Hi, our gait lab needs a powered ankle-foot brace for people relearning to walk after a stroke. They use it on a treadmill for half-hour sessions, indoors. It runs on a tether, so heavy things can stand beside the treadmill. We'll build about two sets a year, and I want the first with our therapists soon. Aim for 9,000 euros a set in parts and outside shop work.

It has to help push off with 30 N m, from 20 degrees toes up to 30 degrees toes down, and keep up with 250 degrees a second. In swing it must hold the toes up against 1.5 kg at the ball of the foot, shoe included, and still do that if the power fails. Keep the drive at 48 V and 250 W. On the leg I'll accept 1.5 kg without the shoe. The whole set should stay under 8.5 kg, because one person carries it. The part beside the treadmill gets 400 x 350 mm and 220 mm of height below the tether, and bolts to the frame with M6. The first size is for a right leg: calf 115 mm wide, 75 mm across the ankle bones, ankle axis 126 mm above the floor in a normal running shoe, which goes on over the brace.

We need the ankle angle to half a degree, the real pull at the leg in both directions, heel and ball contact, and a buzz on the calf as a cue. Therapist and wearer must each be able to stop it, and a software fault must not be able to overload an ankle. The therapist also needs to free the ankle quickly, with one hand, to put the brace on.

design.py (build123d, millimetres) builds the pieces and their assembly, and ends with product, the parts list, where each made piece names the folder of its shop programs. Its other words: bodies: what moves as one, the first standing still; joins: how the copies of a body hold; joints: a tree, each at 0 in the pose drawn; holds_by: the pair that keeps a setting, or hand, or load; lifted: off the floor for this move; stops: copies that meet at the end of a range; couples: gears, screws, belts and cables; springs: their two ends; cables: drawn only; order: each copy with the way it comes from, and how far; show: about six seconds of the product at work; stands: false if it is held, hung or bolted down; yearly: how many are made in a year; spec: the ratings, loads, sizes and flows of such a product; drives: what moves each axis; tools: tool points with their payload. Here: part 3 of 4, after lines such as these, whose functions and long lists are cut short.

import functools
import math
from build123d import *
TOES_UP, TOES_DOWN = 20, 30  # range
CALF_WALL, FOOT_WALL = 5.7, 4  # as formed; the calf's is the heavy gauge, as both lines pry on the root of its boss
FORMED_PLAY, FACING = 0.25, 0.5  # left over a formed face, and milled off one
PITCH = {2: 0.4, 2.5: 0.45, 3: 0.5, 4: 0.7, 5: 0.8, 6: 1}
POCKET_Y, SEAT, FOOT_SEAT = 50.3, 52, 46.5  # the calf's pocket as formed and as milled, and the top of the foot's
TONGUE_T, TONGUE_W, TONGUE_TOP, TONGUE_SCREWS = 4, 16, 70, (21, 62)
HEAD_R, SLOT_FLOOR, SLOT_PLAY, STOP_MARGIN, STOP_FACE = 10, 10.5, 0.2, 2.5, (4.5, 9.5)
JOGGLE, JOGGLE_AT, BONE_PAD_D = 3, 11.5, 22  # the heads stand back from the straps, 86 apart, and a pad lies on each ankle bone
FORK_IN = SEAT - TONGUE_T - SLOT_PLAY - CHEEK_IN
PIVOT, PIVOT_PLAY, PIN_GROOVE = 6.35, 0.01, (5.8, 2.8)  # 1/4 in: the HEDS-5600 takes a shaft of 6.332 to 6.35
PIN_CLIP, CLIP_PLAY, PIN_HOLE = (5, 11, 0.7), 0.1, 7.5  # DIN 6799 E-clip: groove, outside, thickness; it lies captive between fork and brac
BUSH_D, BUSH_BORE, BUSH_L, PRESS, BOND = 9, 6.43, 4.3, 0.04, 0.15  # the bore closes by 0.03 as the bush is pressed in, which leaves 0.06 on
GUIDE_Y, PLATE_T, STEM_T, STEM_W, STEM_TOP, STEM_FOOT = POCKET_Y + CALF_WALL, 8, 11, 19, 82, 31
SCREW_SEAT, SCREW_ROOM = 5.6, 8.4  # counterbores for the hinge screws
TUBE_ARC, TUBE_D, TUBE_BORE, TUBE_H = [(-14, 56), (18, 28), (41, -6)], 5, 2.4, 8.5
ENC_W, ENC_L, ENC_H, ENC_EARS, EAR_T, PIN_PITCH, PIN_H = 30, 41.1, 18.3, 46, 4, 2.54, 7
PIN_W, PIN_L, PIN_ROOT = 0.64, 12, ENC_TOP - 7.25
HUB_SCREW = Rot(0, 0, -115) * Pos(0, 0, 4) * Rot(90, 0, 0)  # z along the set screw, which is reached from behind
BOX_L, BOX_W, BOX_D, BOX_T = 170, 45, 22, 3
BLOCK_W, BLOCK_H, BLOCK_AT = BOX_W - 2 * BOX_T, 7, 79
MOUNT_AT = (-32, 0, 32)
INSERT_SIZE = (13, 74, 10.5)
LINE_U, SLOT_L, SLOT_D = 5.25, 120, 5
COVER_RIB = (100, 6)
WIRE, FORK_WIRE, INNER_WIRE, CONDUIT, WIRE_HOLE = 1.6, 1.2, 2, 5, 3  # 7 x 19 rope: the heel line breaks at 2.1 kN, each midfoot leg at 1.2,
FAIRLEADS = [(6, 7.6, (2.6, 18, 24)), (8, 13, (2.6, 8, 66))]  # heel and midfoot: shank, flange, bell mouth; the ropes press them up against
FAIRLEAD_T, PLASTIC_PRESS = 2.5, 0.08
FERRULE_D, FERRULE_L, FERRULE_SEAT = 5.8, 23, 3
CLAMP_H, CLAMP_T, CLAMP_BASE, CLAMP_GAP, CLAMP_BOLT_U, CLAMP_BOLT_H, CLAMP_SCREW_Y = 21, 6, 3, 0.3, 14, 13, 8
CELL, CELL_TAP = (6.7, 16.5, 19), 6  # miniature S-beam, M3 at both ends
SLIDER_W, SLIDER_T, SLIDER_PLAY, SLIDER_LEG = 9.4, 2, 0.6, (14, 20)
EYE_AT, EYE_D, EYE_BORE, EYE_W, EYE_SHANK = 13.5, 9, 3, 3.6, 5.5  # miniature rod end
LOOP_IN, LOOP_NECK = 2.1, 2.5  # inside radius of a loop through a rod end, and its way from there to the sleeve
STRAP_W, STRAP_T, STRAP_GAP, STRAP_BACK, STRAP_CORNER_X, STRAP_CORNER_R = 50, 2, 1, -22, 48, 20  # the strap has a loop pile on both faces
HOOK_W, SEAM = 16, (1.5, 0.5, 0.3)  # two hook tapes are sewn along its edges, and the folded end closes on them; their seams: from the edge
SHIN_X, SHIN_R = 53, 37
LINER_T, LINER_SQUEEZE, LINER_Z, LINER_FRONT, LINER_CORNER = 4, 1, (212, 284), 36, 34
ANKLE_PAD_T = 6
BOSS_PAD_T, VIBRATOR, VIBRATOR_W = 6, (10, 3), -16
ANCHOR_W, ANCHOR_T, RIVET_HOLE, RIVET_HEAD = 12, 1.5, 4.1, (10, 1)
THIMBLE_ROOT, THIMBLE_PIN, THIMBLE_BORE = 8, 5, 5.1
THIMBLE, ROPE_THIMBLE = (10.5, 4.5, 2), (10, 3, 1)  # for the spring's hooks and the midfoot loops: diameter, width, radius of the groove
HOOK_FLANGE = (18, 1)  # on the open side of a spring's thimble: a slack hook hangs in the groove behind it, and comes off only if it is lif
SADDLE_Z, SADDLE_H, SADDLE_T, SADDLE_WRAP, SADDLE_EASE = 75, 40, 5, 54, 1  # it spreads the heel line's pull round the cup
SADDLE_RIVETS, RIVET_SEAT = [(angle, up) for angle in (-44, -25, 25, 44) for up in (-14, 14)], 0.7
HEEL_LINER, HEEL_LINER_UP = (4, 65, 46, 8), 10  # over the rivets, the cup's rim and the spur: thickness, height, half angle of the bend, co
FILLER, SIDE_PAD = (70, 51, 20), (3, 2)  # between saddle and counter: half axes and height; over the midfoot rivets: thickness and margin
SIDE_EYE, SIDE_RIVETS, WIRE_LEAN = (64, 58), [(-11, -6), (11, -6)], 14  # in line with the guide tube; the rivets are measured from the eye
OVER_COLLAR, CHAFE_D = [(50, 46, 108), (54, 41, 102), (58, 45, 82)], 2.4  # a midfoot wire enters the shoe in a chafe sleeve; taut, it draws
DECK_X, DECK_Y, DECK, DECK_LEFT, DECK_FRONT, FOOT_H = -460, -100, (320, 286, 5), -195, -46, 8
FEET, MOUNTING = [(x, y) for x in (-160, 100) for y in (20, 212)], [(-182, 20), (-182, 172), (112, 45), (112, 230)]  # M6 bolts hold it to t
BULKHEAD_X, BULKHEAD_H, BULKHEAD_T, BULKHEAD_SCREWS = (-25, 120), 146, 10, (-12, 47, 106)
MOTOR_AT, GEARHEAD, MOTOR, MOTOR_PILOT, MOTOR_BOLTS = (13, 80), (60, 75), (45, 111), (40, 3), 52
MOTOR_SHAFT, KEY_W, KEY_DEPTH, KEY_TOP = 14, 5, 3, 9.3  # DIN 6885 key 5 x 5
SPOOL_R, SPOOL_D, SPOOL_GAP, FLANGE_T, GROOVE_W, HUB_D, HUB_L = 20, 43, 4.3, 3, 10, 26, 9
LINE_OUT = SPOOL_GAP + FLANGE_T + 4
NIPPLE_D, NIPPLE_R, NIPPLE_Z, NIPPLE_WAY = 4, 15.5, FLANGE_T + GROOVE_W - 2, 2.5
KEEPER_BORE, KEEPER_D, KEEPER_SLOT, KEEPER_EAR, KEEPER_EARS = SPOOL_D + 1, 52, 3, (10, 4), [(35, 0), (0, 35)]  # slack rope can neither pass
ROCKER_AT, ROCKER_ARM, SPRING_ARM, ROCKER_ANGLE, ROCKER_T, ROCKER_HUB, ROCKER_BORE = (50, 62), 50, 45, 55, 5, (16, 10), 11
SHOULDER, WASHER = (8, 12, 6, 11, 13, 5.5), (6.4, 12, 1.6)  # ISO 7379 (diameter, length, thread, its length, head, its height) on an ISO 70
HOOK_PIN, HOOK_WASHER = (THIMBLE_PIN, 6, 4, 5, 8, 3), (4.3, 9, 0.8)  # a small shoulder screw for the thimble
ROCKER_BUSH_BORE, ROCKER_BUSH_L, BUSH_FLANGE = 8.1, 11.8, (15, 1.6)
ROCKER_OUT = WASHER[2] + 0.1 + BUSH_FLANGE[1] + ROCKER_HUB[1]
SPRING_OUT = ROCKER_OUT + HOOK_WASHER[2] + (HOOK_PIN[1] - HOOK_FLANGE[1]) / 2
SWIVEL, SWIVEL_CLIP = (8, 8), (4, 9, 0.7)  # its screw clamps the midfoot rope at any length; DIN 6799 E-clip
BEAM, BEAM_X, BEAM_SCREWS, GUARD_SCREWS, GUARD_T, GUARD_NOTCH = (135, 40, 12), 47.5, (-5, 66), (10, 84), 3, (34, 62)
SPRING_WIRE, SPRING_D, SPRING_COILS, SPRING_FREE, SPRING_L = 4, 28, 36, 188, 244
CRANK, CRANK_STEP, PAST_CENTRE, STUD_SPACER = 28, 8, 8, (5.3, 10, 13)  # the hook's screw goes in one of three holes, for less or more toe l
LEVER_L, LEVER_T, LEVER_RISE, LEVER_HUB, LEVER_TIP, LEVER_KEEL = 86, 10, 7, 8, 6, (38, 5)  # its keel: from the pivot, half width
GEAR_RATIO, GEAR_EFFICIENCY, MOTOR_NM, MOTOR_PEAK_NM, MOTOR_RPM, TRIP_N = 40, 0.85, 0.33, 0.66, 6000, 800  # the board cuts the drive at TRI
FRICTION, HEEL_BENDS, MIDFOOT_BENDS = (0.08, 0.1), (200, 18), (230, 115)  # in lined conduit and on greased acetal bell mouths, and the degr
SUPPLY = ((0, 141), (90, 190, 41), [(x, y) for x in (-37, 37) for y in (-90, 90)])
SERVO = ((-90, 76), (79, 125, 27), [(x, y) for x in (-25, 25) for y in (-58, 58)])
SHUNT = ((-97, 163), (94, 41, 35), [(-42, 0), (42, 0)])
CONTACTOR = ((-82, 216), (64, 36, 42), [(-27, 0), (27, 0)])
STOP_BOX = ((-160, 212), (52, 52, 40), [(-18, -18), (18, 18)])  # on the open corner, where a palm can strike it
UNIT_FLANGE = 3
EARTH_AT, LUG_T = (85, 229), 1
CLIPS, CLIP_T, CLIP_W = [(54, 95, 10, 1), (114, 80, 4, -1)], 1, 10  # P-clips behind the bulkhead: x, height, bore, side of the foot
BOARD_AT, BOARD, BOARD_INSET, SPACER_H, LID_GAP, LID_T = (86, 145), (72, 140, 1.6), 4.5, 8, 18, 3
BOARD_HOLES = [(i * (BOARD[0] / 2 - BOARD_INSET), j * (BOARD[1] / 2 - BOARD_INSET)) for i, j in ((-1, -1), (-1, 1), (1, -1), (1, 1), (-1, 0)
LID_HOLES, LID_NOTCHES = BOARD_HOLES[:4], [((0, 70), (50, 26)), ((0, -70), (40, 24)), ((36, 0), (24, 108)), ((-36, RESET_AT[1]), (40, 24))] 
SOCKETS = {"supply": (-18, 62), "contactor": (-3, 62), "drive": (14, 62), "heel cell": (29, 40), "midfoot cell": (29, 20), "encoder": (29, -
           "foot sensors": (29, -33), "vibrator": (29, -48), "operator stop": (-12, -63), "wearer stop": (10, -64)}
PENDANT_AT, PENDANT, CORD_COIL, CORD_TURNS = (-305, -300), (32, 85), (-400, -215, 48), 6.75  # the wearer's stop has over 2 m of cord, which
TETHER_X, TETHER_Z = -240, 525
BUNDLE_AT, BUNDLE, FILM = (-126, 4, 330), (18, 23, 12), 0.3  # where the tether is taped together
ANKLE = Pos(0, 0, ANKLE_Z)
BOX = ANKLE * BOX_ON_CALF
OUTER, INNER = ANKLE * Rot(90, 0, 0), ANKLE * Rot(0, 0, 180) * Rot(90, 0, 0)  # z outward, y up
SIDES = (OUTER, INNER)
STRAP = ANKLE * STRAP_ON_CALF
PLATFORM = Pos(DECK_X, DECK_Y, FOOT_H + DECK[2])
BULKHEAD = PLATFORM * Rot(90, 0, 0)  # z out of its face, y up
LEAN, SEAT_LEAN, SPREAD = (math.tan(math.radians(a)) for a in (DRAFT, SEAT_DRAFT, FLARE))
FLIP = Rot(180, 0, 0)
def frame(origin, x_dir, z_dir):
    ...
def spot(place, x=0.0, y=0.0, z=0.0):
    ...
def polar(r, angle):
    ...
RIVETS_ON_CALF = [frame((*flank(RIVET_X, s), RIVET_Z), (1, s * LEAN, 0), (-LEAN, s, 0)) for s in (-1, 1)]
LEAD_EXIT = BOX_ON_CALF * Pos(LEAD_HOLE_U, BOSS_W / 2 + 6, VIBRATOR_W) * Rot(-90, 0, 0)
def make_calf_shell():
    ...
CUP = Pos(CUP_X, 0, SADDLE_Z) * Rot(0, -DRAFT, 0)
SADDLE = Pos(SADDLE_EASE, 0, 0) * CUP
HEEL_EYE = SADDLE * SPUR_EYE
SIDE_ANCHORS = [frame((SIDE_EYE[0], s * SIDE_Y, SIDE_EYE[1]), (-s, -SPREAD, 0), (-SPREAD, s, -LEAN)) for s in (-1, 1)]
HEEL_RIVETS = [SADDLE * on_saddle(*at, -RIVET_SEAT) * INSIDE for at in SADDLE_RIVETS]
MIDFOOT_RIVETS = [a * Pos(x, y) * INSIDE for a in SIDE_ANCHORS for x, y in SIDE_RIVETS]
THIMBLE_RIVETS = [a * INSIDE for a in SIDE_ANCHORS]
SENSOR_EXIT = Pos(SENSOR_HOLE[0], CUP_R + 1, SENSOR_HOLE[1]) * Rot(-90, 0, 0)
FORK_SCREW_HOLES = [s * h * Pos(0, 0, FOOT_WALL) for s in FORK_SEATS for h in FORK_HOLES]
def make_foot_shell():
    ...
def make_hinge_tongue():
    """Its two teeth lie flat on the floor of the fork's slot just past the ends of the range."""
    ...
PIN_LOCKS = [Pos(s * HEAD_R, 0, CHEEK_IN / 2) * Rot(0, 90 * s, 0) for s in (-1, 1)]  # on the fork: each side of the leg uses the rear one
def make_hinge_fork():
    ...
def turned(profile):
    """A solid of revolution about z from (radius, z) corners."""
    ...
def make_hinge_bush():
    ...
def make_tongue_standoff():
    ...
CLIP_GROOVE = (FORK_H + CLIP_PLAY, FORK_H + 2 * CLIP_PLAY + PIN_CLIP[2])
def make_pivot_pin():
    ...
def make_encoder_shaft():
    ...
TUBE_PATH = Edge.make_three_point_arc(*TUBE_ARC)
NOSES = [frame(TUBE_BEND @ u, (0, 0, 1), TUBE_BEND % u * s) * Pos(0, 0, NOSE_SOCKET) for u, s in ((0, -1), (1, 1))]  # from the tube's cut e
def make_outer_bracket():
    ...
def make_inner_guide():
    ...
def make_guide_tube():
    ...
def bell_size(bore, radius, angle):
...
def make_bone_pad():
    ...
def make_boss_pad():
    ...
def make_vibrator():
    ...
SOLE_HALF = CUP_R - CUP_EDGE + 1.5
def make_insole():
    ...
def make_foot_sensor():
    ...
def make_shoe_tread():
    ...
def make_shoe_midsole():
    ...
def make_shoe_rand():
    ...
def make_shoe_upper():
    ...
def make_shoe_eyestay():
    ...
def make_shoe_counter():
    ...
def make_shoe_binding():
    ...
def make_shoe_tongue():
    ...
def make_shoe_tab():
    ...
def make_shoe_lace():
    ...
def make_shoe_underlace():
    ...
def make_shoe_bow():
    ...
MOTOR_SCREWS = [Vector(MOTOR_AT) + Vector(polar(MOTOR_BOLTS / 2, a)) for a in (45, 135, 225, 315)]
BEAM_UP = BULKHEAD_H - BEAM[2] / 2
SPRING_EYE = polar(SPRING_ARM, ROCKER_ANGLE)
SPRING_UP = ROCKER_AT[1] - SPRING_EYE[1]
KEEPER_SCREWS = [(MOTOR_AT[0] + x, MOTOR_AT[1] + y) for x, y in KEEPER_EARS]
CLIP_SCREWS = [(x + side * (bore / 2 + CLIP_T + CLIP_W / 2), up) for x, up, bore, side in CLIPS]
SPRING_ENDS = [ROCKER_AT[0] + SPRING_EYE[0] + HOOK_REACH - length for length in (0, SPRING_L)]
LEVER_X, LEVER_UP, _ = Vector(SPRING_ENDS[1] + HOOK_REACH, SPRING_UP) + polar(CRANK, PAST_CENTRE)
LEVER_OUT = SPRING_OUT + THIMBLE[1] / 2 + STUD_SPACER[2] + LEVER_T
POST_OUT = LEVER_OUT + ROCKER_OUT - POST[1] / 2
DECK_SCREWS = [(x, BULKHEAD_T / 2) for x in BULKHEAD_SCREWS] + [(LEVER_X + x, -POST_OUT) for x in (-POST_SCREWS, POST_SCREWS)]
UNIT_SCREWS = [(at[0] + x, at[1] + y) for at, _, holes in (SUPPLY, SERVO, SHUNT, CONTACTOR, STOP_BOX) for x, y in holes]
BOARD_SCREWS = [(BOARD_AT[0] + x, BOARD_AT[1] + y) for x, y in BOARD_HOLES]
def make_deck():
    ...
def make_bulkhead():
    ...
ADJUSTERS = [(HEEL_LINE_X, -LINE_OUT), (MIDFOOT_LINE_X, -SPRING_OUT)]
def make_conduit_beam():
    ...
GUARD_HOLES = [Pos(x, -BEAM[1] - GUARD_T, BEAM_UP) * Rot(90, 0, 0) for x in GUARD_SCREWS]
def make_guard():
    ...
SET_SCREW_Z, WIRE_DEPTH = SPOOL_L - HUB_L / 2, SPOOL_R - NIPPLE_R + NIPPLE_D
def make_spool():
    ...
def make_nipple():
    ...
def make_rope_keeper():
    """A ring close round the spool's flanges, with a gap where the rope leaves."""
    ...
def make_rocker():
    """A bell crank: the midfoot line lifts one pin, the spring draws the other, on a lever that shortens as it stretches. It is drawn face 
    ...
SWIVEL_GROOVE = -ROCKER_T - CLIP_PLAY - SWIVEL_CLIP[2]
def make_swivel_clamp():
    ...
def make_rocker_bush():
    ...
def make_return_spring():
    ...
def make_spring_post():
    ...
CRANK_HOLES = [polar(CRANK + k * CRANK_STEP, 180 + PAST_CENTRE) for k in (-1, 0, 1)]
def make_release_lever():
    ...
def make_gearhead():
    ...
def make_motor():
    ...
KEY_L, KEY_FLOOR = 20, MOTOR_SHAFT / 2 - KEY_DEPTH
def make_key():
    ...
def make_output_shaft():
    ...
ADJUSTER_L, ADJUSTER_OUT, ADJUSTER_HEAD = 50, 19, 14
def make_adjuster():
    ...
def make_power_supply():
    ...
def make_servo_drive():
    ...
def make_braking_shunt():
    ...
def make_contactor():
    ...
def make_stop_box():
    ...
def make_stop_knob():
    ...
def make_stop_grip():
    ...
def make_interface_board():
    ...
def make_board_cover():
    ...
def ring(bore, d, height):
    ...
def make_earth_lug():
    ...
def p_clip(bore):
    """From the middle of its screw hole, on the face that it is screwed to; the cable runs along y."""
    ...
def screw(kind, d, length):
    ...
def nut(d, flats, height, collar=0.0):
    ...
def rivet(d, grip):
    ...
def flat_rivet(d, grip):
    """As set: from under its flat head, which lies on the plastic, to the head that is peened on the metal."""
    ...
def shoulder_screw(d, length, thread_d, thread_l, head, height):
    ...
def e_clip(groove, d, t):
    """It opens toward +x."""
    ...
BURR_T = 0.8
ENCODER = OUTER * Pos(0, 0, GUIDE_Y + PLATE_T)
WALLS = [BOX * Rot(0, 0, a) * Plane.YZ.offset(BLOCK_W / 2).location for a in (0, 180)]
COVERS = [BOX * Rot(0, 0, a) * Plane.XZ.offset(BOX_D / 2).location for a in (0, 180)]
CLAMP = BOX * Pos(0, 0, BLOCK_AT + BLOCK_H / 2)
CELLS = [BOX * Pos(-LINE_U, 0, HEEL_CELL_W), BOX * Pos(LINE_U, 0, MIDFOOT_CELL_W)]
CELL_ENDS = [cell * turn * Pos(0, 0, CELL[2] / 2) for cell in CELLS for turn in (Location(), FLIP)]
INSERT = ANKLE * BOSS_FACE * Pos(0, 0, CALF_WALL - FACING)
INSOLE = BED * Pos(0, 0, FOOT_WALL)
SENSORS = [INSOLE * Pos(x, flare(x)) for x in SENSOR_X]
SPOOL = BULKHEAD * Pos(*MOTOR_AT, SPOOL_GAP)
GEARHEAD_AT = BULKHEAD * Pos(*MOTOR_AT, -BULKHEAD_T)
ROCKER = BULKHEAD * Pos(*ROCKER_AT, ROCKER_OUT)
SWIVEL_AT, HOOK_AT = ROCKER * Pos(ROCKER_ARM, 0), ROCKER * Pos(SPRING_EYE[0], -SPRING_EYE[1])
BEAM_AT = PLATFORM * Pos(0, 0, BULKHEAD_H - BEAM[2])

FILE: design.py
BOARD_TOP = PLATFORM * Pos(*BOARD_AT, SPACER_H + BOARD[2])
SPRING_AXIS = PLATFORM * Pos(0, -SPRING_OUT, SPRING_UP) * Rot(0, 90, 0)  # z along the deck's x
LEVER = BULKHEAD * Pos(LEVER_X, LEVER_UP, LEVER_OUT)
CRANK_PIN = LEVER * Pos(*CRANK_HOLES[1], -LEVER_T) * FLIP  # z toward the spring
PIVOTS = [BULKHEAD * Pos(*ROCKER_AT), LEVER]  # where a shoulder screw's washer lies
GRIP = Pos(*PENDANT_AT, PENDANT[0] / 2) * Rot(90, 0, 0)
EARTH = PLATFORM * Pos(*EARTH_AT) * Rot(0, 0, -90)
GUIDES = [CELL_ENDS[0] * Rot(0, 0, 180), CELL_ENDS[2]]  # their legs face away from each other
CELL_EYES = [end * Pos(0, 0, t) for end, t in zip(CELL_ENDS, (SLIDER_T, 0) * 2)]
LOOPS = [eye * Pos(0, 0, EYE_AT + EYE_BORE / 2 + LOOP_IN - 0.05) for eye in CELL_EYES]
THIMBLES = [HOOK_AT * Pos(0, 0, SPRING_OUT - ROCKER_OUT - THIMBLE[1] / 2), CRANK_PIN * Pos(0, 0, STUD_SPACER[2])]
ROPE_THIMBLES = [a * Pos(0, 0, ANCHOR_T) for a in SIDE_ANCHORS]
ANCHOR_LOOPS = [t * Pos(0, 0, ROPE_THIMBLE[1] / 2) * Rot(0, 0, -s * WIRE_LEAN) * frame((0, 0, 0), (0, 0, 1), (0, 1, 0)) for t, s in zip(ROPE_THIMBLES, (-1, 1))]
MOUTHS = [BOX * Pos(u, y, -BLOCK_AT - BLOCK_H / 2) * FLIP for u, y in LINES]  # under the fairleads' flanges
HEEL_MOUTH = spot(MOUTHS[0], bell_size(*FAIRLEADS[0][2])[0] / 2 - WIRE, 0, FAIRLEAD_T)


def heel_lean(ankle):
    """How far the heel rope leans back from upright, seen from the foot."""
    rope = spot(ANKLE * Rot(0, -ankle, 0) * ANKLE.inverse(), *HEEL_MOUTH) - HEEL_EYE.position
    return math.degrees(math.atan2(-rope.X, rope.Z))


def barrel_turn(ankle):
    return round(heel_lean(0) - heel_lean(ankle), 1)


BARREL = Pos(HEEL_EYE.position) * Rot(90, 0, 0) * Rot(0, 0, heel_lean(0))
BALL = BARREL * Pos(0, -BALL_AT) * Rot(-90, 0, 0)
CLIP_FEET = [BULKHEAD * Pos(*at, -BULKHEAD_T) * FLIP * Rot(0, 0, 90 + 90 * side) for at, (*_, side) in zip(CLIP_SCREWS, CLIPS)]
REAR_LOCKS = [s * Pos(0, 0, FORK_IN) * lock for s, lock in zip(SIDES, PIN_LOCKS)]
TUBES = [ANKLE * Pos(0, s * (GUIDE_Y + TUBE_H), 0) * Rot(90, 0, 0) for s in (-1, 1)]
BUCKLE = STRAP * frame(((Vector(BUCKLE_BARS[0]) + Vector(BUCKLE_BARS[1])) / 2), (1, LEAN, 0), (LEAN, -1, 0))
STRAP_RIVETS = [ANKLE * r * Pos(0, 0, out) for r, out in zip(RIVETS_ON_CALF, (STRAP_T, STRAP_T + LAYER))]
STRAP_GRIPS = [round(CALF_WALL + out + BURR_T + LINER_T - LINER_SQUEEZE, 1) for out in (STRAP_T, STRAP_T + LAYER)]
HEEL_GRIP, MIDFOOT_GRIP, THIMBLE_GRIP = (FOOT_WALL + FORMED_PLAY + t for t in (RIVET_SEAT + SADDLE_T, ANCHOR_T, ANCHOR_T + ROPE_THIMBLE[1]))


# ======== Wires and leads
def route(*stops):
    """A cable's way through (body, point) stops, each with the direction that it has there unless it gives its own."""
    points = [Vector(s[1]) for s in stops]
    along = lambda k: sum(((b - a).normalized() for a, b in zip(points[max(k - 1, 0):k + 1], points[max(k - 1, 0) + 1:k + 2])), Vector())
    return [[s[0], list(p), list((Vector(s[2]) if len(s) > 2 else along(k)).normalized())] for k, (s, p) in enumerate(zip(stops, points))]


def way(place, x=0, y=0, z=1):
    return spot(place, x, y, z) - place.position


def calf(*points):
    return [("calf", spot(ANKLE, *p)) for p in points]


def deck(*points):
    return [("calf", spot(PLATFORM, *p)) for p in points]


def tether(r, y0, y1):
    """The arch that carries a cable from above the box over to the platform."""
    return [("calf", (TETHER_X + x, y0 + (y1 - y0) * (1 - x / r) / 2, TETHER_Z + z)) for x, z in (polar(r, a) for a in range(0, 181, 30))]


def socket(name, leaving=False):
    """From above into one of the board's sockets, or out of it."""
    stops = [("calf", spot(BOARD_TOP, *SOCKETS[name], z), (0, 0, 1 if leaving else -1)) for z in (0, LID_GAP + 10)]
    return stops if leaving else stops[::-1]


def sleeve(k, body):
    """Where the rope leaves the sleeve of a loop on a cell."""
    return body, spot(LOOPS[k], z=sleeve_end((INNER_WIRE, WIRE, INNER_WIRE, FORK_WIRE)[k], LOOP_IN)), way(LOOPS[k])


def anchored(k):
    """Where the rope reaches the sleeve of a loop on the foot."""
    return "foot", spot(ANCHOR_LOOPS[k], z=sleeve_end(FORK_WIRE, ROUND_THIMBLE)), -way(ANCHOR_LOOPS[k])


def relieved(r, angle):
    """Down through the tether's P-clip at a place in its bore, and on beside the gearhead."""
    (x, up, bore, _), (u, v) = CLIPS[0], polar(r, angle)
    y = BULKHEAD_T + CLIP_T + bore / 2
    return [*[("calf", spot(PLATFORM, x + u, y + v, up + z), DOWN) for z in (50, -CLIP_W)], *deck((x + 2 + u, y + 25, 60 + v), (x + 10 + u, 80, 56 + v))]


UP, DOWN, BOX_UP = (0, 0, 1), (0, 0, -1), way(BOX)


def conduit(k):
    u, (x, y) = LINES[k][0], ADJUSTERS[k]
    top = BULKHEAD_H + ADJUSTER_OUT
    return [("calf", spot(CLAMP, u, 0, 0), BOX_UP), ("calf", spot(CLAMP, u, 0, CLAMP_H + 4), BOX_UP), *calf((-125 + 4 * u / LINE_U, 0, 330)), *tether(116 + 3 * u / LINE_U, 0, -90 - 8 * k),
            ("calf", spot(PLATFORM, x, y, top + 70), DOWN), ("calf", spot(PLATFORM, x, y, top + 4), DOWN)]


def midfoot_wire(k):
    """Out of the box, round the ankle through a guide tube, and into the shoe."""
    s, tube = 2 * k - 1, TUBES[k]
    slack = calf((-93, -8, 87), (-76, -26, 72), (-51, -48, 65), (-30, -61, 63)) if k == 0 else calf((-86, 11, 92), (-66, 38, 79), (-36, 60, 69))
    return [sleeve(3, "midfoot cell"), ("calf", spot(MOUTHS[1], 0, -s * FORK_WIRE / 2, -BLOCK_H / 2), -BOX_UP), *slack,
            *[("calf", spot(tube, *(TUBE_PATH @ u)), way(tube, *(TUBE_PATH % u))) for u in (0, 0.25, 0.5, 0.75, 1)], *[("foot", (x, s * y, z)) for x, y, z in OVER_COLLAR], anchored(k)]


def heel_wire():
    """Through its fairlead, and straight on to the barrel in the spur."""
    return [sleeve(1, "heel cell"), ("calf", spot(MOUTHS[0], z=-BLOCK_H), -BOX_UP), ("calf", HEEL_MOUTH, -way(BALL)), ("heel barrel", spot(BALL, z=BALL_AT + BARREL_R), -way(BALL)),
            ("foot", HEEL_EYE.position, -way(BALL))]


def encoder_lead(k):
    """One third of the flat braided sleeve: up the shell, under the boss and behind the box."""
    path = [(-3, -69.5, 73, 10), (-9, -69, 82, 30), (-21, -60, 93, 40), (-41, -42, 112, 42), (-57, -26, 128, 35), (-71, -4, 138, 15), (-79, 21, 150, 5), (-92, 23, 188, 10), (-108, 20, 235, 10), (-113, 18, 277, 10), (-119, 13, 302, 15), (-127, 7, 330, 10)]
    side = [(x + k * polar(3.6, a)[0], y, z + k * polar(3.6, a)[1]) for x, y, z, a in path]
    return [*calf(*side), *tether(101 + 3.6 * k, 8, -78), *relieved(2.6, 30 + 120 * k), *socket("encoder")[:1], ("calf", spot(BOARD_TOP, SOCKETS["encoder"][0], SOCKETS["encoder"][1] + 2 * k), DOWN)]


def cell_lead(k):
    """It bows out from the cover, with slack for the cell's whole stroke."""
    name = ("heel cell", "midfoot cell")[k]
    loop = [[(-110, -62, 216), (-114, -66, 246), (-116, -48, 274), (-119, -22, 298), (-126, -5, 322), (-129, -5, 338), (-148, -4, 372), (-186, -2, 418), (-235, -15, 470), (-305, -45, 470), (-350, -68, 390)],
            [(-96, -58, 211), (-97, -62, 250), (-105, -42, 284), (-121, -5, 322), (-122, -5, 338)]][k]
    return [(name, spot(CELLS[k], 0, -CELL[1] / 2 - 9, 0), (0, -1, 0)), (name, spot(CELLS[k], 0, -CELL[1] / 2 - 24, 8)), *calf(*loop), *(tether(110, -5, -72) if k else []), *relieved(3.7, 90 + 120 * k), *socket(name)]


FAR_SIDE = [(-100, 25, 215), (-116, 23, 277), (-127, 11, 330)]


def sensor_lead(k):
    start = [("foot", spot(SENSORS[k], 0, SOLE_HALF - 3, 1), (0, 1, 0.2))]
    heel = [("foot", spot(SENSOR_EXIT, z=z), IN) for z in (-6, 1)]
    ball = [("foot", p) for p in ((147, 40, 26), (157, 45.5, 26), (154, 48, 21), (130, 47.6, 23.3), (100, 45.5, 26.5), (60, 42, 30), (20, 41.8, 37), (-10, 42.2, 41), (-23, 41.6, 52))]
    return [*start, *(ball if k else heel), ("foot", (-20 - 2 * k, 43.6, 80)), ("foot", (-25 - 2 * k, 44.5, 112)), *calf((-34 - 2 * k, 43, 12), (-38 - 2 * k, 42, 45), (-52 - 2 * k, 38, 105), (-76 - 2 * k, 32, 160)),
            *calf(*[(x - 2 * k, y + 1, z) for x, y, z in FAR_SIDE]), *tether(98 + 2 * k, 13, -84), *relieved(4.1, 318 + 24 * k), *socket("foot sensors")]


def vibrator_lead(s):
    """One core of the pair, from its tab on the vibrator to its pin on the board."""
    k = 0.6 * s
    start = [("calf", spot(INSERT, 2, VIBRATOR_W + 2.5 * s, INSERT_SIZE[2] + VIBRATOR[1] + 0.5), IN), ("calf", spot(ANKLE * LEAD_EXIT, 0, -k, -8), IN), ("calf", spot(ANKLE * LEAD_EXIT, 0, -k, 1), IN)]
    return [*start, *calf((-86 + k, 30, 186), *[(x + 2 + k, y + 1, z) for x, y, z in FAR_SIDE]), *tether(96 + k, 13, -88), *relieved(0.6 + k, 90), *[(body, p + Vector(0, s, 0), d) for body, p, d in socket("vibrator")]]


def coiled_cord():
    x, y, r = CORD_COIL
    return [("calf", (x + polar(r, -a)[0], y + polar(r, -a)[1], 2 + a / 80)) for a in range(0, round(360 * CORD_TURNS) + 1, 45)]


def cable(d, finish, *stops):
    return {"d": d, "finish": finish, "through": route(*stops)}


def terminal(unit, x, y, leaving=True):
    """The top of a bought unit, where a cable leaves or reaches it."""
    return "calf", spot(PLATFORM, unit[0][0] + x, unit[0][1] + y, unit[1][2]), UP if leaving else DOWN


def wire_per_degree(fixed, eye):
    """How much a line from a point on the calf to an eye on the foot shortens as the toes go down."""
    length = lambda angle: (spot(ANKLE * Rot(0, angle, 0) * ANKLE.inverse(), *eye) - fixed).length
    return round((length(-TOES_UP) - length(TOES_DOWN)) / (TOES_UP + TOES_DOWN), 2)


HEEL_RATE = wire_per_degree(HEEL_MOUTH, HEEL_EYE.position)
MIDFOOT_RATE = wire_per_degree(spot(TUBES[1], *TUBE_ARC[-1]), ANCHOR_LOOPS[1].position)
HEEL_LEVER, MIDFOOT_LEVER = (math.degrees(abs(rate)) / 1000 for rate in (HEEL_RATE, MIDFOOT_RATE))  # metres
HEEL_LOSS, MIDFOOT_LOSS = (math.exp(sum(mu * math.radians(angle) for mu, angle in zip(FRICTION, bends))) for bends in (HEEL_BENDS, MIDFOOT_BENDS))
RATIO = GEAR_RATIO * math.degrees(HEEL_RATE / SPOOL_R)
SPRING_RATE = 81500 * SPRING_WIRE ** 4 / (8 * (SPRING_D - SPRING_WIRE) ** 3 * SPRING_COILS)
MIDFOOT_N = SPRING_RATE * (SPRING_L - SPRING_FREE) * SPRING_EYE[1] / ROCKER_ARM
TOE_LIFT_NM = MIDFOOT_N * MIDFOOT_LOSS * MIDFOOT_LEVER  # what the return spring and its line's friction take from the motor
RATED_NM, PEAK_NM = (round(min(nm * RATIO * GEAR_EFFICIENCY / HEEL_LOSS, TRIP_N * HEEL_LEVER) - TOE_LIFT_NM) for nm in (MOTOR_NM, MOTOR_PEAK_NM))
WRAP_ANGLE = 622  # the turns on the drum take most of the pull off the nipple
WRAP = ([("spool", spot(SPOOL, *polar(SPOOL_R, -a), LINE_OUT - SPOOL_GAP + (NIPPLE_Z - LINE_OUT + SPOOL_GAP) * a / WRAP_ANGLE)) for a in (*range(0, WRAP_ANGLE, 30), WRAP_ANGLE)]
        + [("spool", spot(SPOOL, 0, r, NIPPLE_Z), DOWN) for r in (SPOOL_R - 2, NIPPLE_R)])
MOTOR_END = -GEARHEAD[1] - MOTOR[1]

if __name__ == "__main__":
    tongue, fork, bush, nose, cover, rib, pad = make_hinge_tongue(), make_hinge_fork(), make_hinge_bush(), make_tube_nose(), make_box_cover(), make_cover_rib(), make_ankle_pad()
    tube, cell, guide, eye, ferrule, side_anchor = make_guide_tube(), make_load_cell(), make_cell_guide(), make_cell_eye(), make_ferrule(), make_midfoot_anchor()
    thimble, rope_thimble, midfoot_loop, hook_tape, standoff = make_thimble(), make_rope_thimble(), make_midfoot_loop(), make_hook_tape(), make_tongue_standoff()
    box_screw, deck_screw, unit_screw, board_screw = screw("sunk", 3, 8), screw("sunk", 5, 16), screw("cap", 4, 8), screw("cap", 3, 14)
    assembly = Compound(children=[
        ANKLE * make_calf_shell(),  # Calf shell-1
        Location() * make_foot_shell(),  # Foot shell-1
        *[ANKLE * Pos(0, y, 0) * Rot(90, 0, 0) * tongue for y in (TONGUE_T - SEAT, SEAT)],  # Hinge tongue
        *[s * Pos(0, y, SEAT - TONGUE_T) * standoff for s in SIDES for y in TONGUE_SCREWS],  # Tongue standoff
        *[s * Pos(0, 0, FORK_IN) * fork for s in SIDES],  # Hinge fork
        *[place * bush for place in (*[s * Pos(0, 0, SEAT - (TONGUE_T + BUSH_L) / 2) for s in SIDES], ENCODER * Pos(0, 0, -BUSH_L))],  # Hinge bush
        OUTER * Pos(0, 0, FORK_IN) * make_encoder_shaft(),  # Encoder shaft-1
        INNER * Pos(0, 0, FORK_IN) * make_pivot_pin(),  # Pivot pin-1
        *[lock * Pos(0, 0, PIN_GROOVE[0] / 2 + 6 - HEAD_R) * screw("set", 3, 6) for lock in REAR_LOCKS],  # Pin screw
        *[s * Pos(0, 0, FORK_IN + CLIP_GROOVE[0] + CLIP_PLAY / 2) * Rot(0, 0, 90) * e_clip(*PIN_CLIP) for s in SIDES],  # Pin clip
        *[h * Pos(0, 0, FORMED_PLAY) * screw("truss", 4, 10) for h in FORK_SCREW_HOLES[::2]],  # Truss screw
        *[h * Pos(0, 0, FORMED_PLAY) * screw("button", 4, 10) for h in FORK_SCREW_HOLES[1::2]],  # Fork screw
        OUTER * Pos(0, 0, GUIDE_Y) * make_outer_bracket(),  # Outer bracket-1
        INNER * Pos(0, 0, GUIDE_Y) * make_inner_guide(),  # Inner guide-1
        *[s * Pos(0, y, GUIDE_Y + SCREW_SEAT) * screw("button", 4, 12) for s in SIDES for y in TONGUE_SCREWS],  # Bracket screw
        *[t * tube for t in TUBES],  # Guide tube
        *[t * end * nose for t in TUBES for end in NOSES],  # Tube nose
        *[ENCODER * Pos(s * ENC_EARS / 2, 0) * turned([(1.25, -4), (1.75, -4), (1.75, 0), (1.25, 0)]) for s in (-1, 1)],  # Encoder insert
        ENCODER * make_encoder(),  # Encoder-1
        ENCODER * make_code_wheel(),  # Code wheel-1
        ENCODER * HUB_SCREW * Pos(0, 0, (PIVOT - PIVOT_PLAY) / 2 + 3) * screw("set", 2, 3),  # Hub screw-1
        *[ENCODER * Pos(k * PIN_PITCH, PIN_ROOT, PIN_H) * make_encoder_pin() for k in range(-2, 3)],  # Encoder pin
        *[ENCODER * Pos(s * ENC_EARS / 2, 0, EAR_T) * screw("pan", 2.5, 8) for s in (-1, 1)],  # Encoder screw
        ENCODER * Pos(0, 0, PIN_H) * make_encoder_plug(),  # Encoder plug-1
        OUTER * Pos(0, 0, GUIDE_Y + STEM_T) * make_heat_shrink(),  # Heat-shrink-1
        OUTER * Pos(0, 0, GUIDE_Y + STEM_T) * make_harness_tape(),  # Harness tape-1
        ANKLE * Pos(BUNDLE_AT) * make_tether_tape(),  # Tether tape-1
        INSERT * make_boss_insert(),  # Boss insert-1
        WALLS[0] * make_front_wall(),  # Front wall-1
        WALLS[1] * make_box_wall(),  # Box wall-1
        BOX * Pos(0, 0, BLOCK_AT) * make_top_block(),  # Top block-1
        BOX * Pos(0, 0, -BLOCK_AT) * make_bottom_block(),  # Bottom block-1
        MOUTHS[0] * make_heel_fairlead(),  # Heel fairlead-1
        MOUTHS[1] * make_midfoot_fairlead(),  # Midfoot fairlead-1
        *[w * Pos(y, z, BOX_T) * box_screw for w in WALLS for y, z in WALL_SCREWS],  # Wall screw
        *[WALLS[0] * Pos(0, w) * FLIP * screw("button", 5, 16) for w in MOUNT_AT],  # Boss screw
        *[c * cover for c in COVERS],  # Box cover
        *[c * Pos(s * (BLOCK_W / 2 - 0.2), 0, -COVER_RIB[1] / 2) * Rot(0, -90 * s, 0) * rib for c, s in zip(COVERS, (-1, 1))],  # Cover rib
        *[c * Pos(u, w, BOX_T) * screw("low", 3, 8) for c in COVERS for u, w in COVER_SCREWS],  # Cover screw
        *[c * cell for c in CELLS],  # Load cell
        *[place * guide for place in GUIDES],  # Cell guide
        *[place * eye for place in CELL_EYES],  # Cell eye
        *[place * make_tether_loop() for place in LOOPS[::2]],  # Tether loop
        LOOPS[1] * make_wire_loop(),  # Wire loop-1
        LOOPS[3] * make_fork_loop(),  # Fork loop-1
        *[place * midfoot_loop for place in ANCHOR_LOOPS],  # Midfoot loop
        *[place * rope_thimble for place in ROPE_THIMBLES],  # Rope thimble
        CLAMP * make_clamp_base(),  # Clamp base-1
        CLAMP * Rot(0, 0, 180) * make_clamp_cap(),  # Clamp cap-1
        *[CLAMP * Pos(0, y, CLAMP_BASE) * screw("button", 3, 8) for y in (-CLAMP_SCREW_Y, CLAMP_SCREW_Y)],  # Base screw
        *[CLAMP * Pos(u, CLAMP_T, CLAMP_BOLT_H) * Rot(-90, 0, 0) * screw("cap", 4, 18) for u in (-CLAMP_BOLT_U, CLAMP_BOLT_U)],  # Clamp bolt
        *[CLAMP * Pos(u, -CLAMP_T, CLAMP_BOLT_H) * Rot(90, 0, 0) * nut(4, 7, 3.2, 5) for u in (-CLAMP_BOLT_U, CLAMP_BOLT_U)],  # Clamp nut
        *[CLAMP * Pos(u, y, -FERRULE_SEAT) * ferrule for u, y in LINES],  # Ferrule
        SADDLE * make_heel_saddle(),  # Heel saddle-1
        BARREL * make_heel_barrel(),  # Heel barrel-1
        BALL * make_ball_end(),  # Ball end-1
        *[a * side_anchor for a in SIDE_ANCHORS],  # Midfoot anchor
        *[r * flat_rivet(4, HEEL_GRIP) for r in HEEL_RIVETS],  # Heel rivet
        *[r * flat_rivet(4, MIDFOOT_GRIP) for r in MIDFOOT_RIVETS],  # Midfoot rivet
        *[r * flat_rivet(THIMBLE_PIN, THIMBLE_GRIP) for r in THIMBLE_RIVETS],  # Thimble rivet
        CUP * Rot(0, 0, 180) * Pos(-SHIN_X, 0, HEEL_LINER_UP) * make_heel_liner(),  # Heel liner-1
        SADDLE * Pos(0, 0, -SADDLE_H / 2) * make_heel_filler(),  # Heel filler-1
        *[r * Pos(0, 0, -SIDE_PAD[0]) * make_side_pad() for r in THIMBLE_RIVETS],  # Side pad
        STRAP * make_calf_strap(),  # Calf strap-1
        *[STRAP * Pos(0, 0, s * (STRAP_W - HOOK_W) / 2) * hook_tape for s in (-1, 1)],  # Hook tape
        STRAP * make_buckle_tab(),  # Buckle tab-1
        BUCKLE * make_buckle(),  # Buckle-1
        *[r * ring(3.1, 9, BURR_T) for r in STRAP_RIVETS],  # Rivet burr
        STRAP_RIVETS[0] * Pos(0, 0, BURR_T) * rivet(3, STRAP_GRIPS[0]),  # Strap rivet-1
        STRAP_RIVETS[1] * Pos(0, 0, BURR_T) * rivet(3, STRAP_GRIPS[1]),  # Tab rivet-1
        STRAP * make_pad_backing(),  # Pad backing-1
        STRAP * make_shin_pad(),  # Shin pad-1
        ANKLE * make_calf_liner(),  # Calf liner-1
        *[ANKLE * Pos(0, y, 0) * Rot(90, 0, 0) * pad for y in (TONGUE_T + ANKLE_PAD_T - SEAT, SEAT - TONGUE_T)],  # Ankle pad
        *[s * Pos(0, 0, FORK_IN - JOGGLE) * make_bone_pad() for s in SIDES],  # Bone pad
        INSERT * Pos(0, 0, INSERT_SIZE[2]) * make_boss_pad(),  # Boss pad-1
        INSERT * Pos(0, VIBRATOR_W, INSERT_SIZE[2]) * make_vibrator(),  # Vibrator-1
        *[place * make_foot_sensor() for place in SENSORS],  # Foot sensor
        INSOLE * make_insole(),  # Insole-1
        Location() * make_shoe_tread(),  # Shoe tread-1
        Location() * make_shoe_midsole(),  # Shoe midsole-1
        Location() * make_shoe_rand(),  # Shoe rand-1
        Location() * make_shoe_upper(),  # Shoe upper-1
        Location() * make_shoe_eyestay(),  # Shoe eyestay-1
        Location() * make_shoe_counter(),  # Shoe counter-1
        Location() * make_shoe_binding(),  # Shoe binding-1
        Location() * make_shoe_tongue(),  # Shoe tongue-1
        Location() * make_shoe_tab(),  # Shoe tab-1
        Location() * make_shoe_lace(),  # Shoe lace-1
        Location() * make_shoe_underlace(),  # Shoe underlace-1
        Location() * make_shoe_bow(),  # Shoe bow-1
        PLATFORM * make_deck(),  # Deck-1
        *[PLATFORM * Pos(x, y, -DECK[2]) * turned([(0, 0), (10, 0), (8.4, -FOOT_H), (0, -FOOT_H)]) for x, y in FEET],  # Rubber foot
        BULKHEAD * make_bulkhead(),  # Bulkhead-1
        PLATFORM * Pos(LEVER_X, -POST_OUT) * make_spring_post(),  # Spring post-1
        *[PLATFORM * Pos(x, y, -DECK[2]) * FLIP * deck_screw for x, y in DECK_SCREWS],  # Deck screw
        GEARHEAD_AT * make_gearhead(),  # Gearhead-1

        GEARHEAD_AT * Pos(0, 0, -GEARHEAD[1]) * make_motor(),  # Motor-1
        SPOOL * make_output_shaft(),  # Output shaft-1
        *[BULKHEAD * Pos(p) * deck_screw for p in MOTOR_SCREWS],  # Motor screw
        SPOOL * make_key(),  # Key-1
        SPOOL * make_spool(),  # Spool-1
        SPOOL * Pos(KEY_FLOOR + KEY_W + 4, 0, SET_SCREW_Z) * Rot(0, 90, 0) * screw("set", 4, 4),  # Spool screw-1
        SPOOL * Pos(0, NIPPLE_R, NIPPLE_Z) * make_nipple(),  # Nipple-1
        BULKHEAD * Pos(*MOTOR_AT) * make_rope_keeper(),  # Rope keeper-1
        *[BULKHEAD * Pos(x, y, KEEPER_EAR[1]) * screw("cap", 4, 12) for x, y in KEEPER_SCREWS],  # Keeper screw
        BEAM_AT * make_conduit_beam(),  # Conduit beam-1
        *[BULKHEAD * Pos(x, BEAM_UP, -BULKHEAD_T) * FLIP * screw("cap", 5, 20) for x in BEAM_SCREWS],  # Beam screw
        *[BEAM_AT * Pos(x, y, BEAM[2] + ADJUSTER_OUT) * make_adjuster() for x, y in ADJUSTERS],  # Adjuster
        *[BEAM_AT * Pos(x, y, z) * nut(6, 10, 3) for z in (BEAM[2], -3) for x, y in ADJUSTERS],  # Adjuster nut
        ROCKER * FLIP * make_rocker(),  # Rocker-1
        *[p * Pos(0, 0, ROCKER_OUT - ROCKER_HUB[1] - BUSH_FLANGE[1]) * make_rocker_bush() for p in PIVOTS],  # Rocker bush
        *[p * ring(*WASHER) for p in PIVOTS],  # Shoulder washer
        *[p * Pos(0, 0, WASHER[2]) * shoulder_screw(*SHOULDER) for p in PIVOTS],  # Shoulder screw
        SWIVEL_AT * make_swivel_clamp(),  # Swivel clamp-1
        SWIVEL_AT * Pos(0, 0, SWIVEL_GROOVE) * Rot(0, 0, 180) * e_clip(*SWIVEL_CLIP),  # Swivel clip-1
        HOOK_AT * ring(*HOOK_WASHER),  # Hook washer-1
        HOOK_AT * Pos(0, 0, HOOK_WASHER[2]) * shoulder_screw(*HOOK_PIN),  # Hook pin-1
        SPRING_AXIS * Pos(0, 0, SPRING_ENDS[1]) * make_return_spring(),  # Return spring-1
        *[place * thimble for place in THIMBLES],  # Thimble
        LEVER * make_release_lever(),  # Release lever-1
        CRANK_PIN * ring(*STUD_SPACER),  # Crank spacer-1
        THIMBLES[1] * Pos(0, 0, THIMBLE[1] + HOOK_FLANGE[1]) * screw("cap", THIMBLE_PIN, 30),  # Crank screw-1
        PLATFORM * make_guard(),  # Guard-1
        *[PLATFORM * hole * screw("button", 4, 12) for hole in GUARD_HOLES],  # Guard screw
        PLATFORM * Pos(*SUPPLY[0]) * make_power_supply(),  # Power supply-1
        PLATFORM * Pos(*SERVO[0]) * make_servo_drive(),  # Servo drive-1
        PLATFORM * Pos(*SHUNT[0]) * make_braking_shunt(),  # Braking shunt-1
        PLATFORM * Pos(*CONTACTOR[0]) * make_contactor(),  # Contactor-1
        PLATFORM * Pos(*STOP_BOX[0]) * make_stop_box(),  # Stop box-1
        PLATFORM * Pos(*STOP_BOX[0], STOP_BOX[1][2]) * make_stop_knob(),  # Stop knob-1
        *[PLATFORM * Pos(x, y, UNIT_FLANGE) * unit_screw for x, y in UNIT_SCREWS],  # Unit screw
        EARTH * make_earth_lug(),  # Earth lug-1
        PLATFORM * Pos(*EARTH_AT, LUG_T) * screw("cap", 4, 6),  # Earth screw-1
        CLIP_FEET[0] * p_clip(CLIPS[0][2]),  # Tether clip-1
        CLIP_FEET[1] * p_clip(CLIPS[1][2]),  # Cord clip-1
        *[foot * Pos(0, 0, 2 * CLIP_T) * screw("button", 4, 10) for foot in CLIP_FEET],  # Clip screw
        *[PLATFORM * Pos(x, y) * ring(3.2, 6, SPACER_H) for x, y in BOARD_SCREWS],  # Board spacer
        BOARD_TOP * Pos(0, 0, -BOARD[2]) * make_interface_board(),  # Interface board-1
        *[BOARD_TOP * Pos(x, y) * board_screw for x, y in BOARD_HOLES[4:]],  # Board screw
        *[BOARD_TOP * Pos(x, y) * ring(3.2, 6, LID_GAP) for x, y in LID_HOLES],  # Cover spacer
        BOARD_TOP * Pos(0, 0, LID_GAP) * make_board_cover(),  # Board cover-1
        *[BOARD_TOP * Pos(x, y, LID_GAP + LID_T) * screw("cap", 3, 35) for x, y in LID_HOLES],  # Stack screw
        GRIP * make_stop_grip(),  # Stop grip-1
        GRIP * make_stop_knob(),  # Grip knob-1
    ])


def some(name, *numbers):
    return [f"{name}-{n}" for n in numbers]


def every(name, count):
    return some(name, *range(1, count + 1))


def put(copies, side=None, travel=30, **more):
    """A step of the order: one copy or several, and the way that they come from."""
    step = {"put": [copies] if isinstance(copies, str) else copies, **more}
    return step if side is None else {**step, "from": list(side), "travel": travel}


def made(folder, material, finish, **more):
    return {"folder": folder, "material": material, "finish": finish, **more}


def bought(name, finish, material, grams, **more):
    return {"bought": name, "finish": finish, "material": material, "grams": grams, **more}


def thread(male, d, start, end):
    return {"male": male, "d": d, "pitch": PITCH[d], "from": list(start), "to": list(end)}


ALU, STAINLESS, BLACK = "aluminium 6061-T6", "stainless steel 304", "#232325 plastic"
HEDS = "optical encoder HEDS-5600-A06, 500 lines, 5 V"
GEARMOTOR = "brushless DC motor 48 V 250 W with 40:1 planetary gearbox, size 60 (30 N m rated, 45 peak, 1500 N radial), Hall sensors and encoder"
SHOE = "running shoe, right"
OPERATOR_STOP, WEARER_STOP = "emergency stop button in its box, 1 NC, 60 V 3 A", "hand-held emergency stop switch, 1 NC, 60 V 3 A"
OUT, IN, AHEAD, BEHIND = (0, -1, 0), (0, 1, 0), (1, 0, 0), (-1, 0, 0)
BOX_AHEAD = way(BOX, 1, 0, 0)
CELL_PARTS = [[*[f"{name}-{k}" for name in ("Load cell", "Cell guide", "Tether loop")], *some("Cell eye", 2 * k - 1, 2 * k), loop] for k, loop in ((1, "Wire loop-1"), (2, "Fork loop-1"))]
SHOE_PARTS = [f"Shoe {name}-1" for name in ("tread", "midsole", "rand", "upper", "eyestay", "counter", "binding", "tongue", "tab", "lace", "underlace", "bow")]


def tongue_steps(k, inward):
    return [put(f"Hinge tongue-{k}"), put(f"Hinge bush-{k}", -Vector(inward)), put(some("Tongue standoff", 2 * k - 1, 2 * k), inward)]


def cell_steps(k, *loops):
    """These loops are swaged on the bench; their ropes' other ends are still bare, and are threaded out through the end blocks."""
    return [put(f"Load cell-{k}"), put(f"Cell guide-{k}", BOX_UP), put(f"Cell eye-{2 * k - 1}", BOX_UP), put(f"Cell eye-{2 * k}", -BOX_UP), put([f"Tether loop-{k}", *loops], in_place="threaded")]


def cover_steps(k, side):
    return [put(f"Box cover-{k}"), put(f"Cover rib-{k}", side)]


def tube_steps(k):
    return [put(f"Guide tube-{k}"), *[put(f"Tube nose-{2 * k - 1 + n}", way(TUBES[k - 1] * end), 10) for n, end in enumerate(NOSES)]]


product = {
    "name": "Tethered cable-driven ankle-foot orthosis",
    "yearly": 2,
    "pieces": {
        "Calf shell": made("calf_shell", "PP", "#e6e7ea plastic"),
        "Foot shell": made("foot_shell", "PP", "#e6e7ea plastic"),
        "Hinge tongue": made("hinge_tongue", STAINLESS, "stainless steel"),
        "Hinge fork": made("hinge_fork", "aluminium 7075-T6", "aluminium"),
        "Hinge bush": made("hinge_bush", "phosphor bronze", "bronze"),
        "Encoder shaft": made("encoder_shaft", "stainless steel 303", "stainless steel"),
        "Pivot pin": made("pivot_pin", "stainless steel 303", "stainless steel"),
        "Outer bracket": made("outer_bracket", "PETG", BLACK),
        "Inner guide": made("inner_guide", "PETG", BLACK),
        "Boss insert": made("boss_insert", ALU, "aluminium"),
        "Box wall": made("box_wall", "aluminium 7075-T6", "aluminium"),
        "Front wall": made("front_wall", "aluminium 7075-T6", "aluminium"),
        "Top block": made("top_block", ALU, "aluminium"),
        "Bottom block": made("bottom_block", ALU, "aluminium"),
        "Box cover": made("box_cover", "PC", "clear"),
        "Cover rib": made("cover_rib", "acrylic", "#d9dae6 plastic"),
        "Cell guide": made("cell_guide", "PETG", "white plastic"),
        "Clamp base": made("clamp_base", "PETG", BLACK),
        "Clamp cap": made("clamp_cap", "PETG", BLACK),
        "Heel saddle": made("heel_saddle", "aluminium 7075-T6", "#232325 anodised"),
        "Midfoot anchor": made("midfoot_anchor", STAINLESS, "stainless steel"),
        "Calf strap": made("calf_strap", "fabric", "#f1f0ea fabric"),
        "Buckle tab": made("buckle_tab", "fabric", "#f1f0ea fabric"),
        "Buckle": made("buckle", STAINLESS, "stainless steel"),
        "Pad backing": made("pad_backing", "fabric", "#f1f0ea fabric"),
        "Shin pad": made("shin_pad", "felt", "#eeece2 felt"),
        "Calf liner": made("calf_liner", "foam", "#aaa7a6 foam"),
        "Ankle pad": made("ankle_pad", "foam", "#ebe6c4 foam"),
        "Boss pad": made("boss_pad", "foam", "#ebe6c4 foam"),
        "Insole": made("insole", "foam", "#aaa7a6 foam"),
        "Deck": made("deck", ALU, "aluminium"),
        "Bulkhead": made("bulkhead", ALU, "aluminium"),
        "Conduit beam": made("conduit_beam", ALU, "aluminium"),
        "Spring post": made("spring_post", ALU, "aluminium"),
        "Guard": made("guard", "acrylic", "clear"),
        "Spool": made("spool", ALU, "aluminium"),
        "Rocker": made("rocker", "aluminium 7075-T6", "aluminium"),
        "Rocker bush": made("rocker_bush", "phosphor bronze", "bronze"),
        "Return spring": made("return_spring", "spring steel", "blackened steel"),
        "Interface board": made("interface_board", "FR4", "green plastic"),
        "Tongue standoff": made("tongue_standoff", "stainless steel 303", "stainless steel"),
        "Thimble": made("thimble", "phosphor bronze", "bronze"),
        "Bone pad": made("bone_pad", "foam", "#ebe6c4 foam"),
        "Rope keeper": made("rope_keeper", "PETG", BLACK),
        "Board cover": made("board_cover", "acrylic", "clear"),
        "Heel barrel": made("heel_barrel", "phosphor bronze", "bronze"),
        "Rope thimble": made("rope_thimble", "phosphor bronze", "bronze"),
        "Heel fairlead": made("heel_fairlead", "acetal (POM)", "white plastic"),
        "Midfoot fairlead": made("midfoot_fairlead", "acetal (POM)", "white plastic"),
        "Tube nose": made("tube_nose", "acetal (POM)", BLACK),
        "Heel liner": made("heel_liner", "foam", "#26272b foam"),
        "Heel filler": made("heel_filler", "foam", "#26272b foam"),
        "Side pad": made("side_pad", "foam", "#ebe6c4 foam"),
        "Release lever": made("release_lever", ALU, "aluminium"),
        "Encoder": bought(HEDS, "#2b2b2e plastic", "PC", 12),
        "Code wheel": bought(HEDS, "aluminium", "aluminium", 3, threads=[thread(False, 2, spot(HUB_SCREW, z=6), spot(HUB_SCREW, z=PIVOT / 2))]),
        "Encoder pin": bought(HEDS, "brass", "brass", 0.05),
        "Encoder plug": bought("four sleeved crimp sockets, 2.54 mm pitch", "#f0ead2 plastic", "PA6", 0.5),
        "Heat-shrink": bought("heat-shrink tube 12 mm on the harness", "#2e2e31 rubber", "rubber", 1.5),
        "Harness tape": bought("PVC tape 17 mm", "#2e2e31 plastic", "PVC", 0.3),
        "Tether tape": bought("PVC tape 12 mm, wound round the cables", "#2e2e31 plastic", "PVC", 0.4),
        "Guide tube": bought("lined Bowden conduit 5 mm, cut to 75", "black plastic", "steel", 6),
        "Load cell": bought("miniature S-beam load cell 1000 N, 350 ohm, 5 V, M3, its bridge set to read 100 N when unloaded", "#dcdce2 paint", "stainless steel", 14, threads=[thread(False, 3, (0, 0, s * CELL[2] / 2), (0, 0, s * (CELL[2] / 2 - CELL_TAP))) for s in (-1, 1)]),
        "Cell eye": bought("miniature rod end M3 with lock nut, heat-treated alloy steel, 4 kN static", "zinc steel", "steel", 3.5, threads=[thread(True, 3, (0, 0, 0), (0, 0, -EYE_SHANK))]),
        "Tether loop": bought("stainless wire rope 2 mm, 7 x 19, eye swaged in an aluminium sleeve", "stainless steel", "stainless steel", 0.9),
        "Wire loop": bought("stainless wire rope 1.6 mm, 7 x 19, eye swaged in an aluminium sleeve", "stainless steel", "stainless steel", 0.6),
        "Fork loop": bought("stainless wire rope 1.2 mm, 7 x 19, its middle swaged into an eye in an aluminium sleeve", "stainless steel", "stainless steel", 0.4),
        "Midfoot loop": bought("stainless wire rope 1.2 mm, 7 x 19, swaged round a thimble", "stainless steel", "stainless steel", 0.5),
        "Ball end": bought("stainless wire rope 1.6 mm, 7 x 19, with a swaged shank ball MS20664C2", "stainless steel", "stainless steel", 0.6),
        "Hook tape": bought("sew-on hook tape 16 mm", "#f1f0ea fabric", "fabric", 1.5),
        "Ferrule": bought("ferrule for 5 mm Bowden conduit", "black plastic", "brass", 1.5),
        "Vibrator": bought("coin vibration motor 10 mm, 3 V 70 mA", "stainless steel", "steel", 1),
        "Foot sensor": bought("film force sensor 18 mm (force sensing resistor), 100 N, 5 V", "#3a4a3a plastic", "PET", 0.3),
        "Truss screw": bought("truss head socket screw M4x10, head 16", "blackened steel", "steel", 3.3, threads=[thread(True, 4, (0, 0, 0), (0, 0, -10))]),
        "Cover screw": bought("ultra-low head socket screw M3x8, head 6", "blackened steel", "steel", 0.7, threads=[thread(True, 3, (0, 0, 0), (0, 0, -8))]),
        "Heel rivet": bought("flat head copper rivet 4 x 14, head 10", "copper", "copper", 2.1, set=True),
        "Midfoot rivet": bought("flat head copper rivet 4 x 10, head 10", "copper", "copper", 1.7, set=True),
        "Thimble rivet": bought("flat head copper rivet 5 x 13, head 10", "copper", "copper", 2.8, set=True),
        "Hook pin": bought("low head shoulder screw 5x6 M4, hardened stainless", "stainless steel", "stainless steel", 2.5, threads=[thread(True, 4, (0, 0, 0), (0, 0, -HOOK_PIN[3]))]),
        "Rivet burr": bought("copper burr 3 x 9", "copper", "copper", 0.4),
        "Shoe tread": bought(SHOE, "#1b1b1d rubber", "rubber", 70),
        "Shoe midsole": bought(SHOE, "#f4f3f8 foam", "foam", 75),
        "Shoe rand": bought(SHOE, "#26272b foam", "foam", 45),
        "Shoe upper": bought(SHOE, "#2a2a2e fabric", "fabric", 65),
        "Shoe eyestay": bought(SHOE, "#38383b plastic", "TPU", 6),
        "Shoe counter": bought(SHOE, "#1f1f21 fabric", "fabric", 12),
        "Shoe binding": bought(SHOE, "#1f1f21 fabric", "fabric", 3),
        "Shoe tab": bought(SHOE, "#68696b fabric", "fabric", 0.5),
        "Shoe tongue": bought(SHOE, "#3f4247 fabric", "fabric", 15),
        **{name: bought(SHOE, "#171a22 fabric", "fabric", 2) for name in ("Shoe lace", "Shoe underlace", "Shoe bow")},
        "Motor": bought(GEARMOTOR, "#1d1d1f paint", "steel", 1150),
        "Gearhead": bought(GEARMOTOR, "steel", "steel", 1000, threads=[thread(False, 5, (*polar(MOTOR_BOLTS / 2, a), 0), (*polar(MOTOR_BOLTS / 2, a), -10)) for a in (45, 135, 225, 315)]),
        "Output shaft": bought(GEARMOTOR, "steel", "steel", 90),
        "Key": bought("parallel key DIN 6885 A 5x5x20", "steel", "steel", 3.7),
        "Nipple": bought("solderless barrel nipple 4 x 10 with its clamp screw, for 2 mm wire", "brass", "brass", 1),
        "Swivel clamp": bought("swivel cable clamp for 2 mm wire, 5 mm pin, with its clamp screw", "zinc steel", "steel", 5),
        "Adjuster": bought("Bowden cable adjuster M6x50", "zinc steel", "steel", 11, threads=[thread(True, 6, (0, 0, 0), (0, 0, -ADJUSTER_L))]),
        "Shoulder screw": bought("shoulder screw ISO 7379 8x12 M6", "blackened steel", "steel", 12, threads=[thread(True, 6, (0, 0, 0), (0, 0, -SHOULDER[3]))]),
        "Crank spacer": bought("steel spacer 10 x 5.3 x 13", "zinc steel", "steel", 5.8),
        "Power supply": bought("enclosed isolated medical power supply 48 V 600 W with fused IEC inlet", "#9a9da3 paint", "aluminium", 900),
        "Servo drive": bought("brushless servo drive 70 V 10 A, its peak current set to 9.5 A", "#2a2a2d paint", "aluminium", 260),
        "Braking shunt": bought("shunt regulator 56 V with braking resistor", "#2a2a2d paint", "aluminium", 120),
        "Contactor": bought("DC contactor 60 V 30 A, coil 48 V 2 W", "#55585e plastic", "PA6", 130),
        "Stop box": bought(OPERATOR_STOP, "yellow plastic", "PC", 70),
        "Stop knob": bought(OPERATOR_STOP, "red plastic", "PC", 10),
        "Stop grip": bought(WEARER_STOP, "yellow plastic", "PC", 50),
        "Grip knob": bought(WEARER_STOP, "red plastic", "PC", 10),
        "Board spacer": bought("nylon spacer 6 x 3.2 x 8", "white plastic", "PA6", 0.2),
        "Cover spacer": bought("nylon spacer 6 x 3.2 x 18", "white plastic", "PA6", 0.4),
        "Earth lug": bought("serrated crimp ring lug M4 for 1.5 mm2", "zinc steel", "copper", 1),
        "Tether clip": bought("nylon P-clip 10 mm", "black plastic", "PA6", 0.8),
        "Cord clip": bought("nylon P-clip 4 mm", "black plastic", "PA6", 0.5),
        "Wall screw": {"bought": "ISO10642 M3x8", "finish": "stainless steel"},
        "Strap rivet": {"bought": f"RIVET 3x{STRAP_GRIPS[0]:g}", "finish": "copper", "material": "copper"},
        "Tab rivet": {"bought": f"RIVET 3x{STRAP_GRIPS[1]:g}", "finish": "copper", "material": "copper"},
        "Bracket screw": {"bought": "ISO7380 M4x12", "finish": "blackened steel"},
        "Boss screw": {"bought": "ISO7380 M5x16", "finish": "blackened steel"},
        **{name: {"bought": size} for name, size in {
            "Pin clip": "DIN6799 5", "Pin screw": "ISO4026 M3x6", "Fork screw": "ISO7380 M4x10", "Encoder insert": "INSERT M2.5x4", "Encoder screw": "ISO7045 M2.5x8", "Hub screw": "ISO4026 M2x3",
            "Base screw": "ISO7380 M3x8", "Clamp bolt": "ISO4762 M4x18", "Clamp nut": "ISO10511 M4", "Rubber foot": "FOOT 20x8",
            "Deck screw": "ISO10642 M5x16", "Motor screw": "ISO10642 M5x16", "Spool screw": "ISO4026 M4x4", "Beam screw": "ISO4762 M5x20", "Adjuster nut": "ISO4035 M6",
            "Crank screw": "ISO4762 M5x30", "Guard screw": "ISO7380 M4x12", "Unit screw": "ISO4762 M4x8", "Board screw": "ISO4762 M3x14",
            "Shoulder washer": "ISO7089 M6", "Earth screw": "ISO4762 M4x6", "Clip screw": "ISO7380 M4x10",
            "Keeper screw": "ISO4762 M4x12", "Swivel clip": "DIN6799 4", "Hook washer": "ISO7089 M4", "Stack screw": "ISO4762 M3x35"}.items()},
    },
    "bodies": {
        "calf": ["Calf shell-1"],
        "foot": ["Foot shell-1", *every("Hinge fork", 2), "Encoder shaft-1", "Pivot pin-1", *every("Pin screw", 2), "Code wheel-1", "Hub screw-1", *every("Truss screw", 2), *every("Fork screw", 2), "Heel saddle-1",
                 *every("Pin clip", 2), *every("Bone pad", 2), "Heel liner-1", "Heel filler-1", *every("Side pad", 2), *every("Rope thimble", 2), *every("Thimble rivet", 2), *every("Midfoot anchor", 2), *every("Heel rivet", len(HEEL_RIVETS)),
                 *every("Midfoot rivet", 4), *every("Midfoot loop", 2), *every("Foot sensor", 2), "Insole-1", *SHOE_PARTS],
        "heel barrel": ["Heel barrel-1", "Ball end-1"],
        "heel cell": CELL_PARTS[0],
        "midfoot cell": CELL_PARTS[1],
        "spool": ["Spool-1", "Output shaft-1", "Key-1", "Spool screw-1", "Nipple-1"],
        "rocker": ["Rocker-1", "Rocker bush-1", "Swivel clamp-1", "Swivel clip-1", "Hook washer-1", "Hook pin-1", "Thimble-1"],
        "release lever": ["Release lever-1", "Shoulder washer-2", "Shoulder screw-2", "Crank spacer-1", "Crank screw-1", "Thimble-2"],
    },
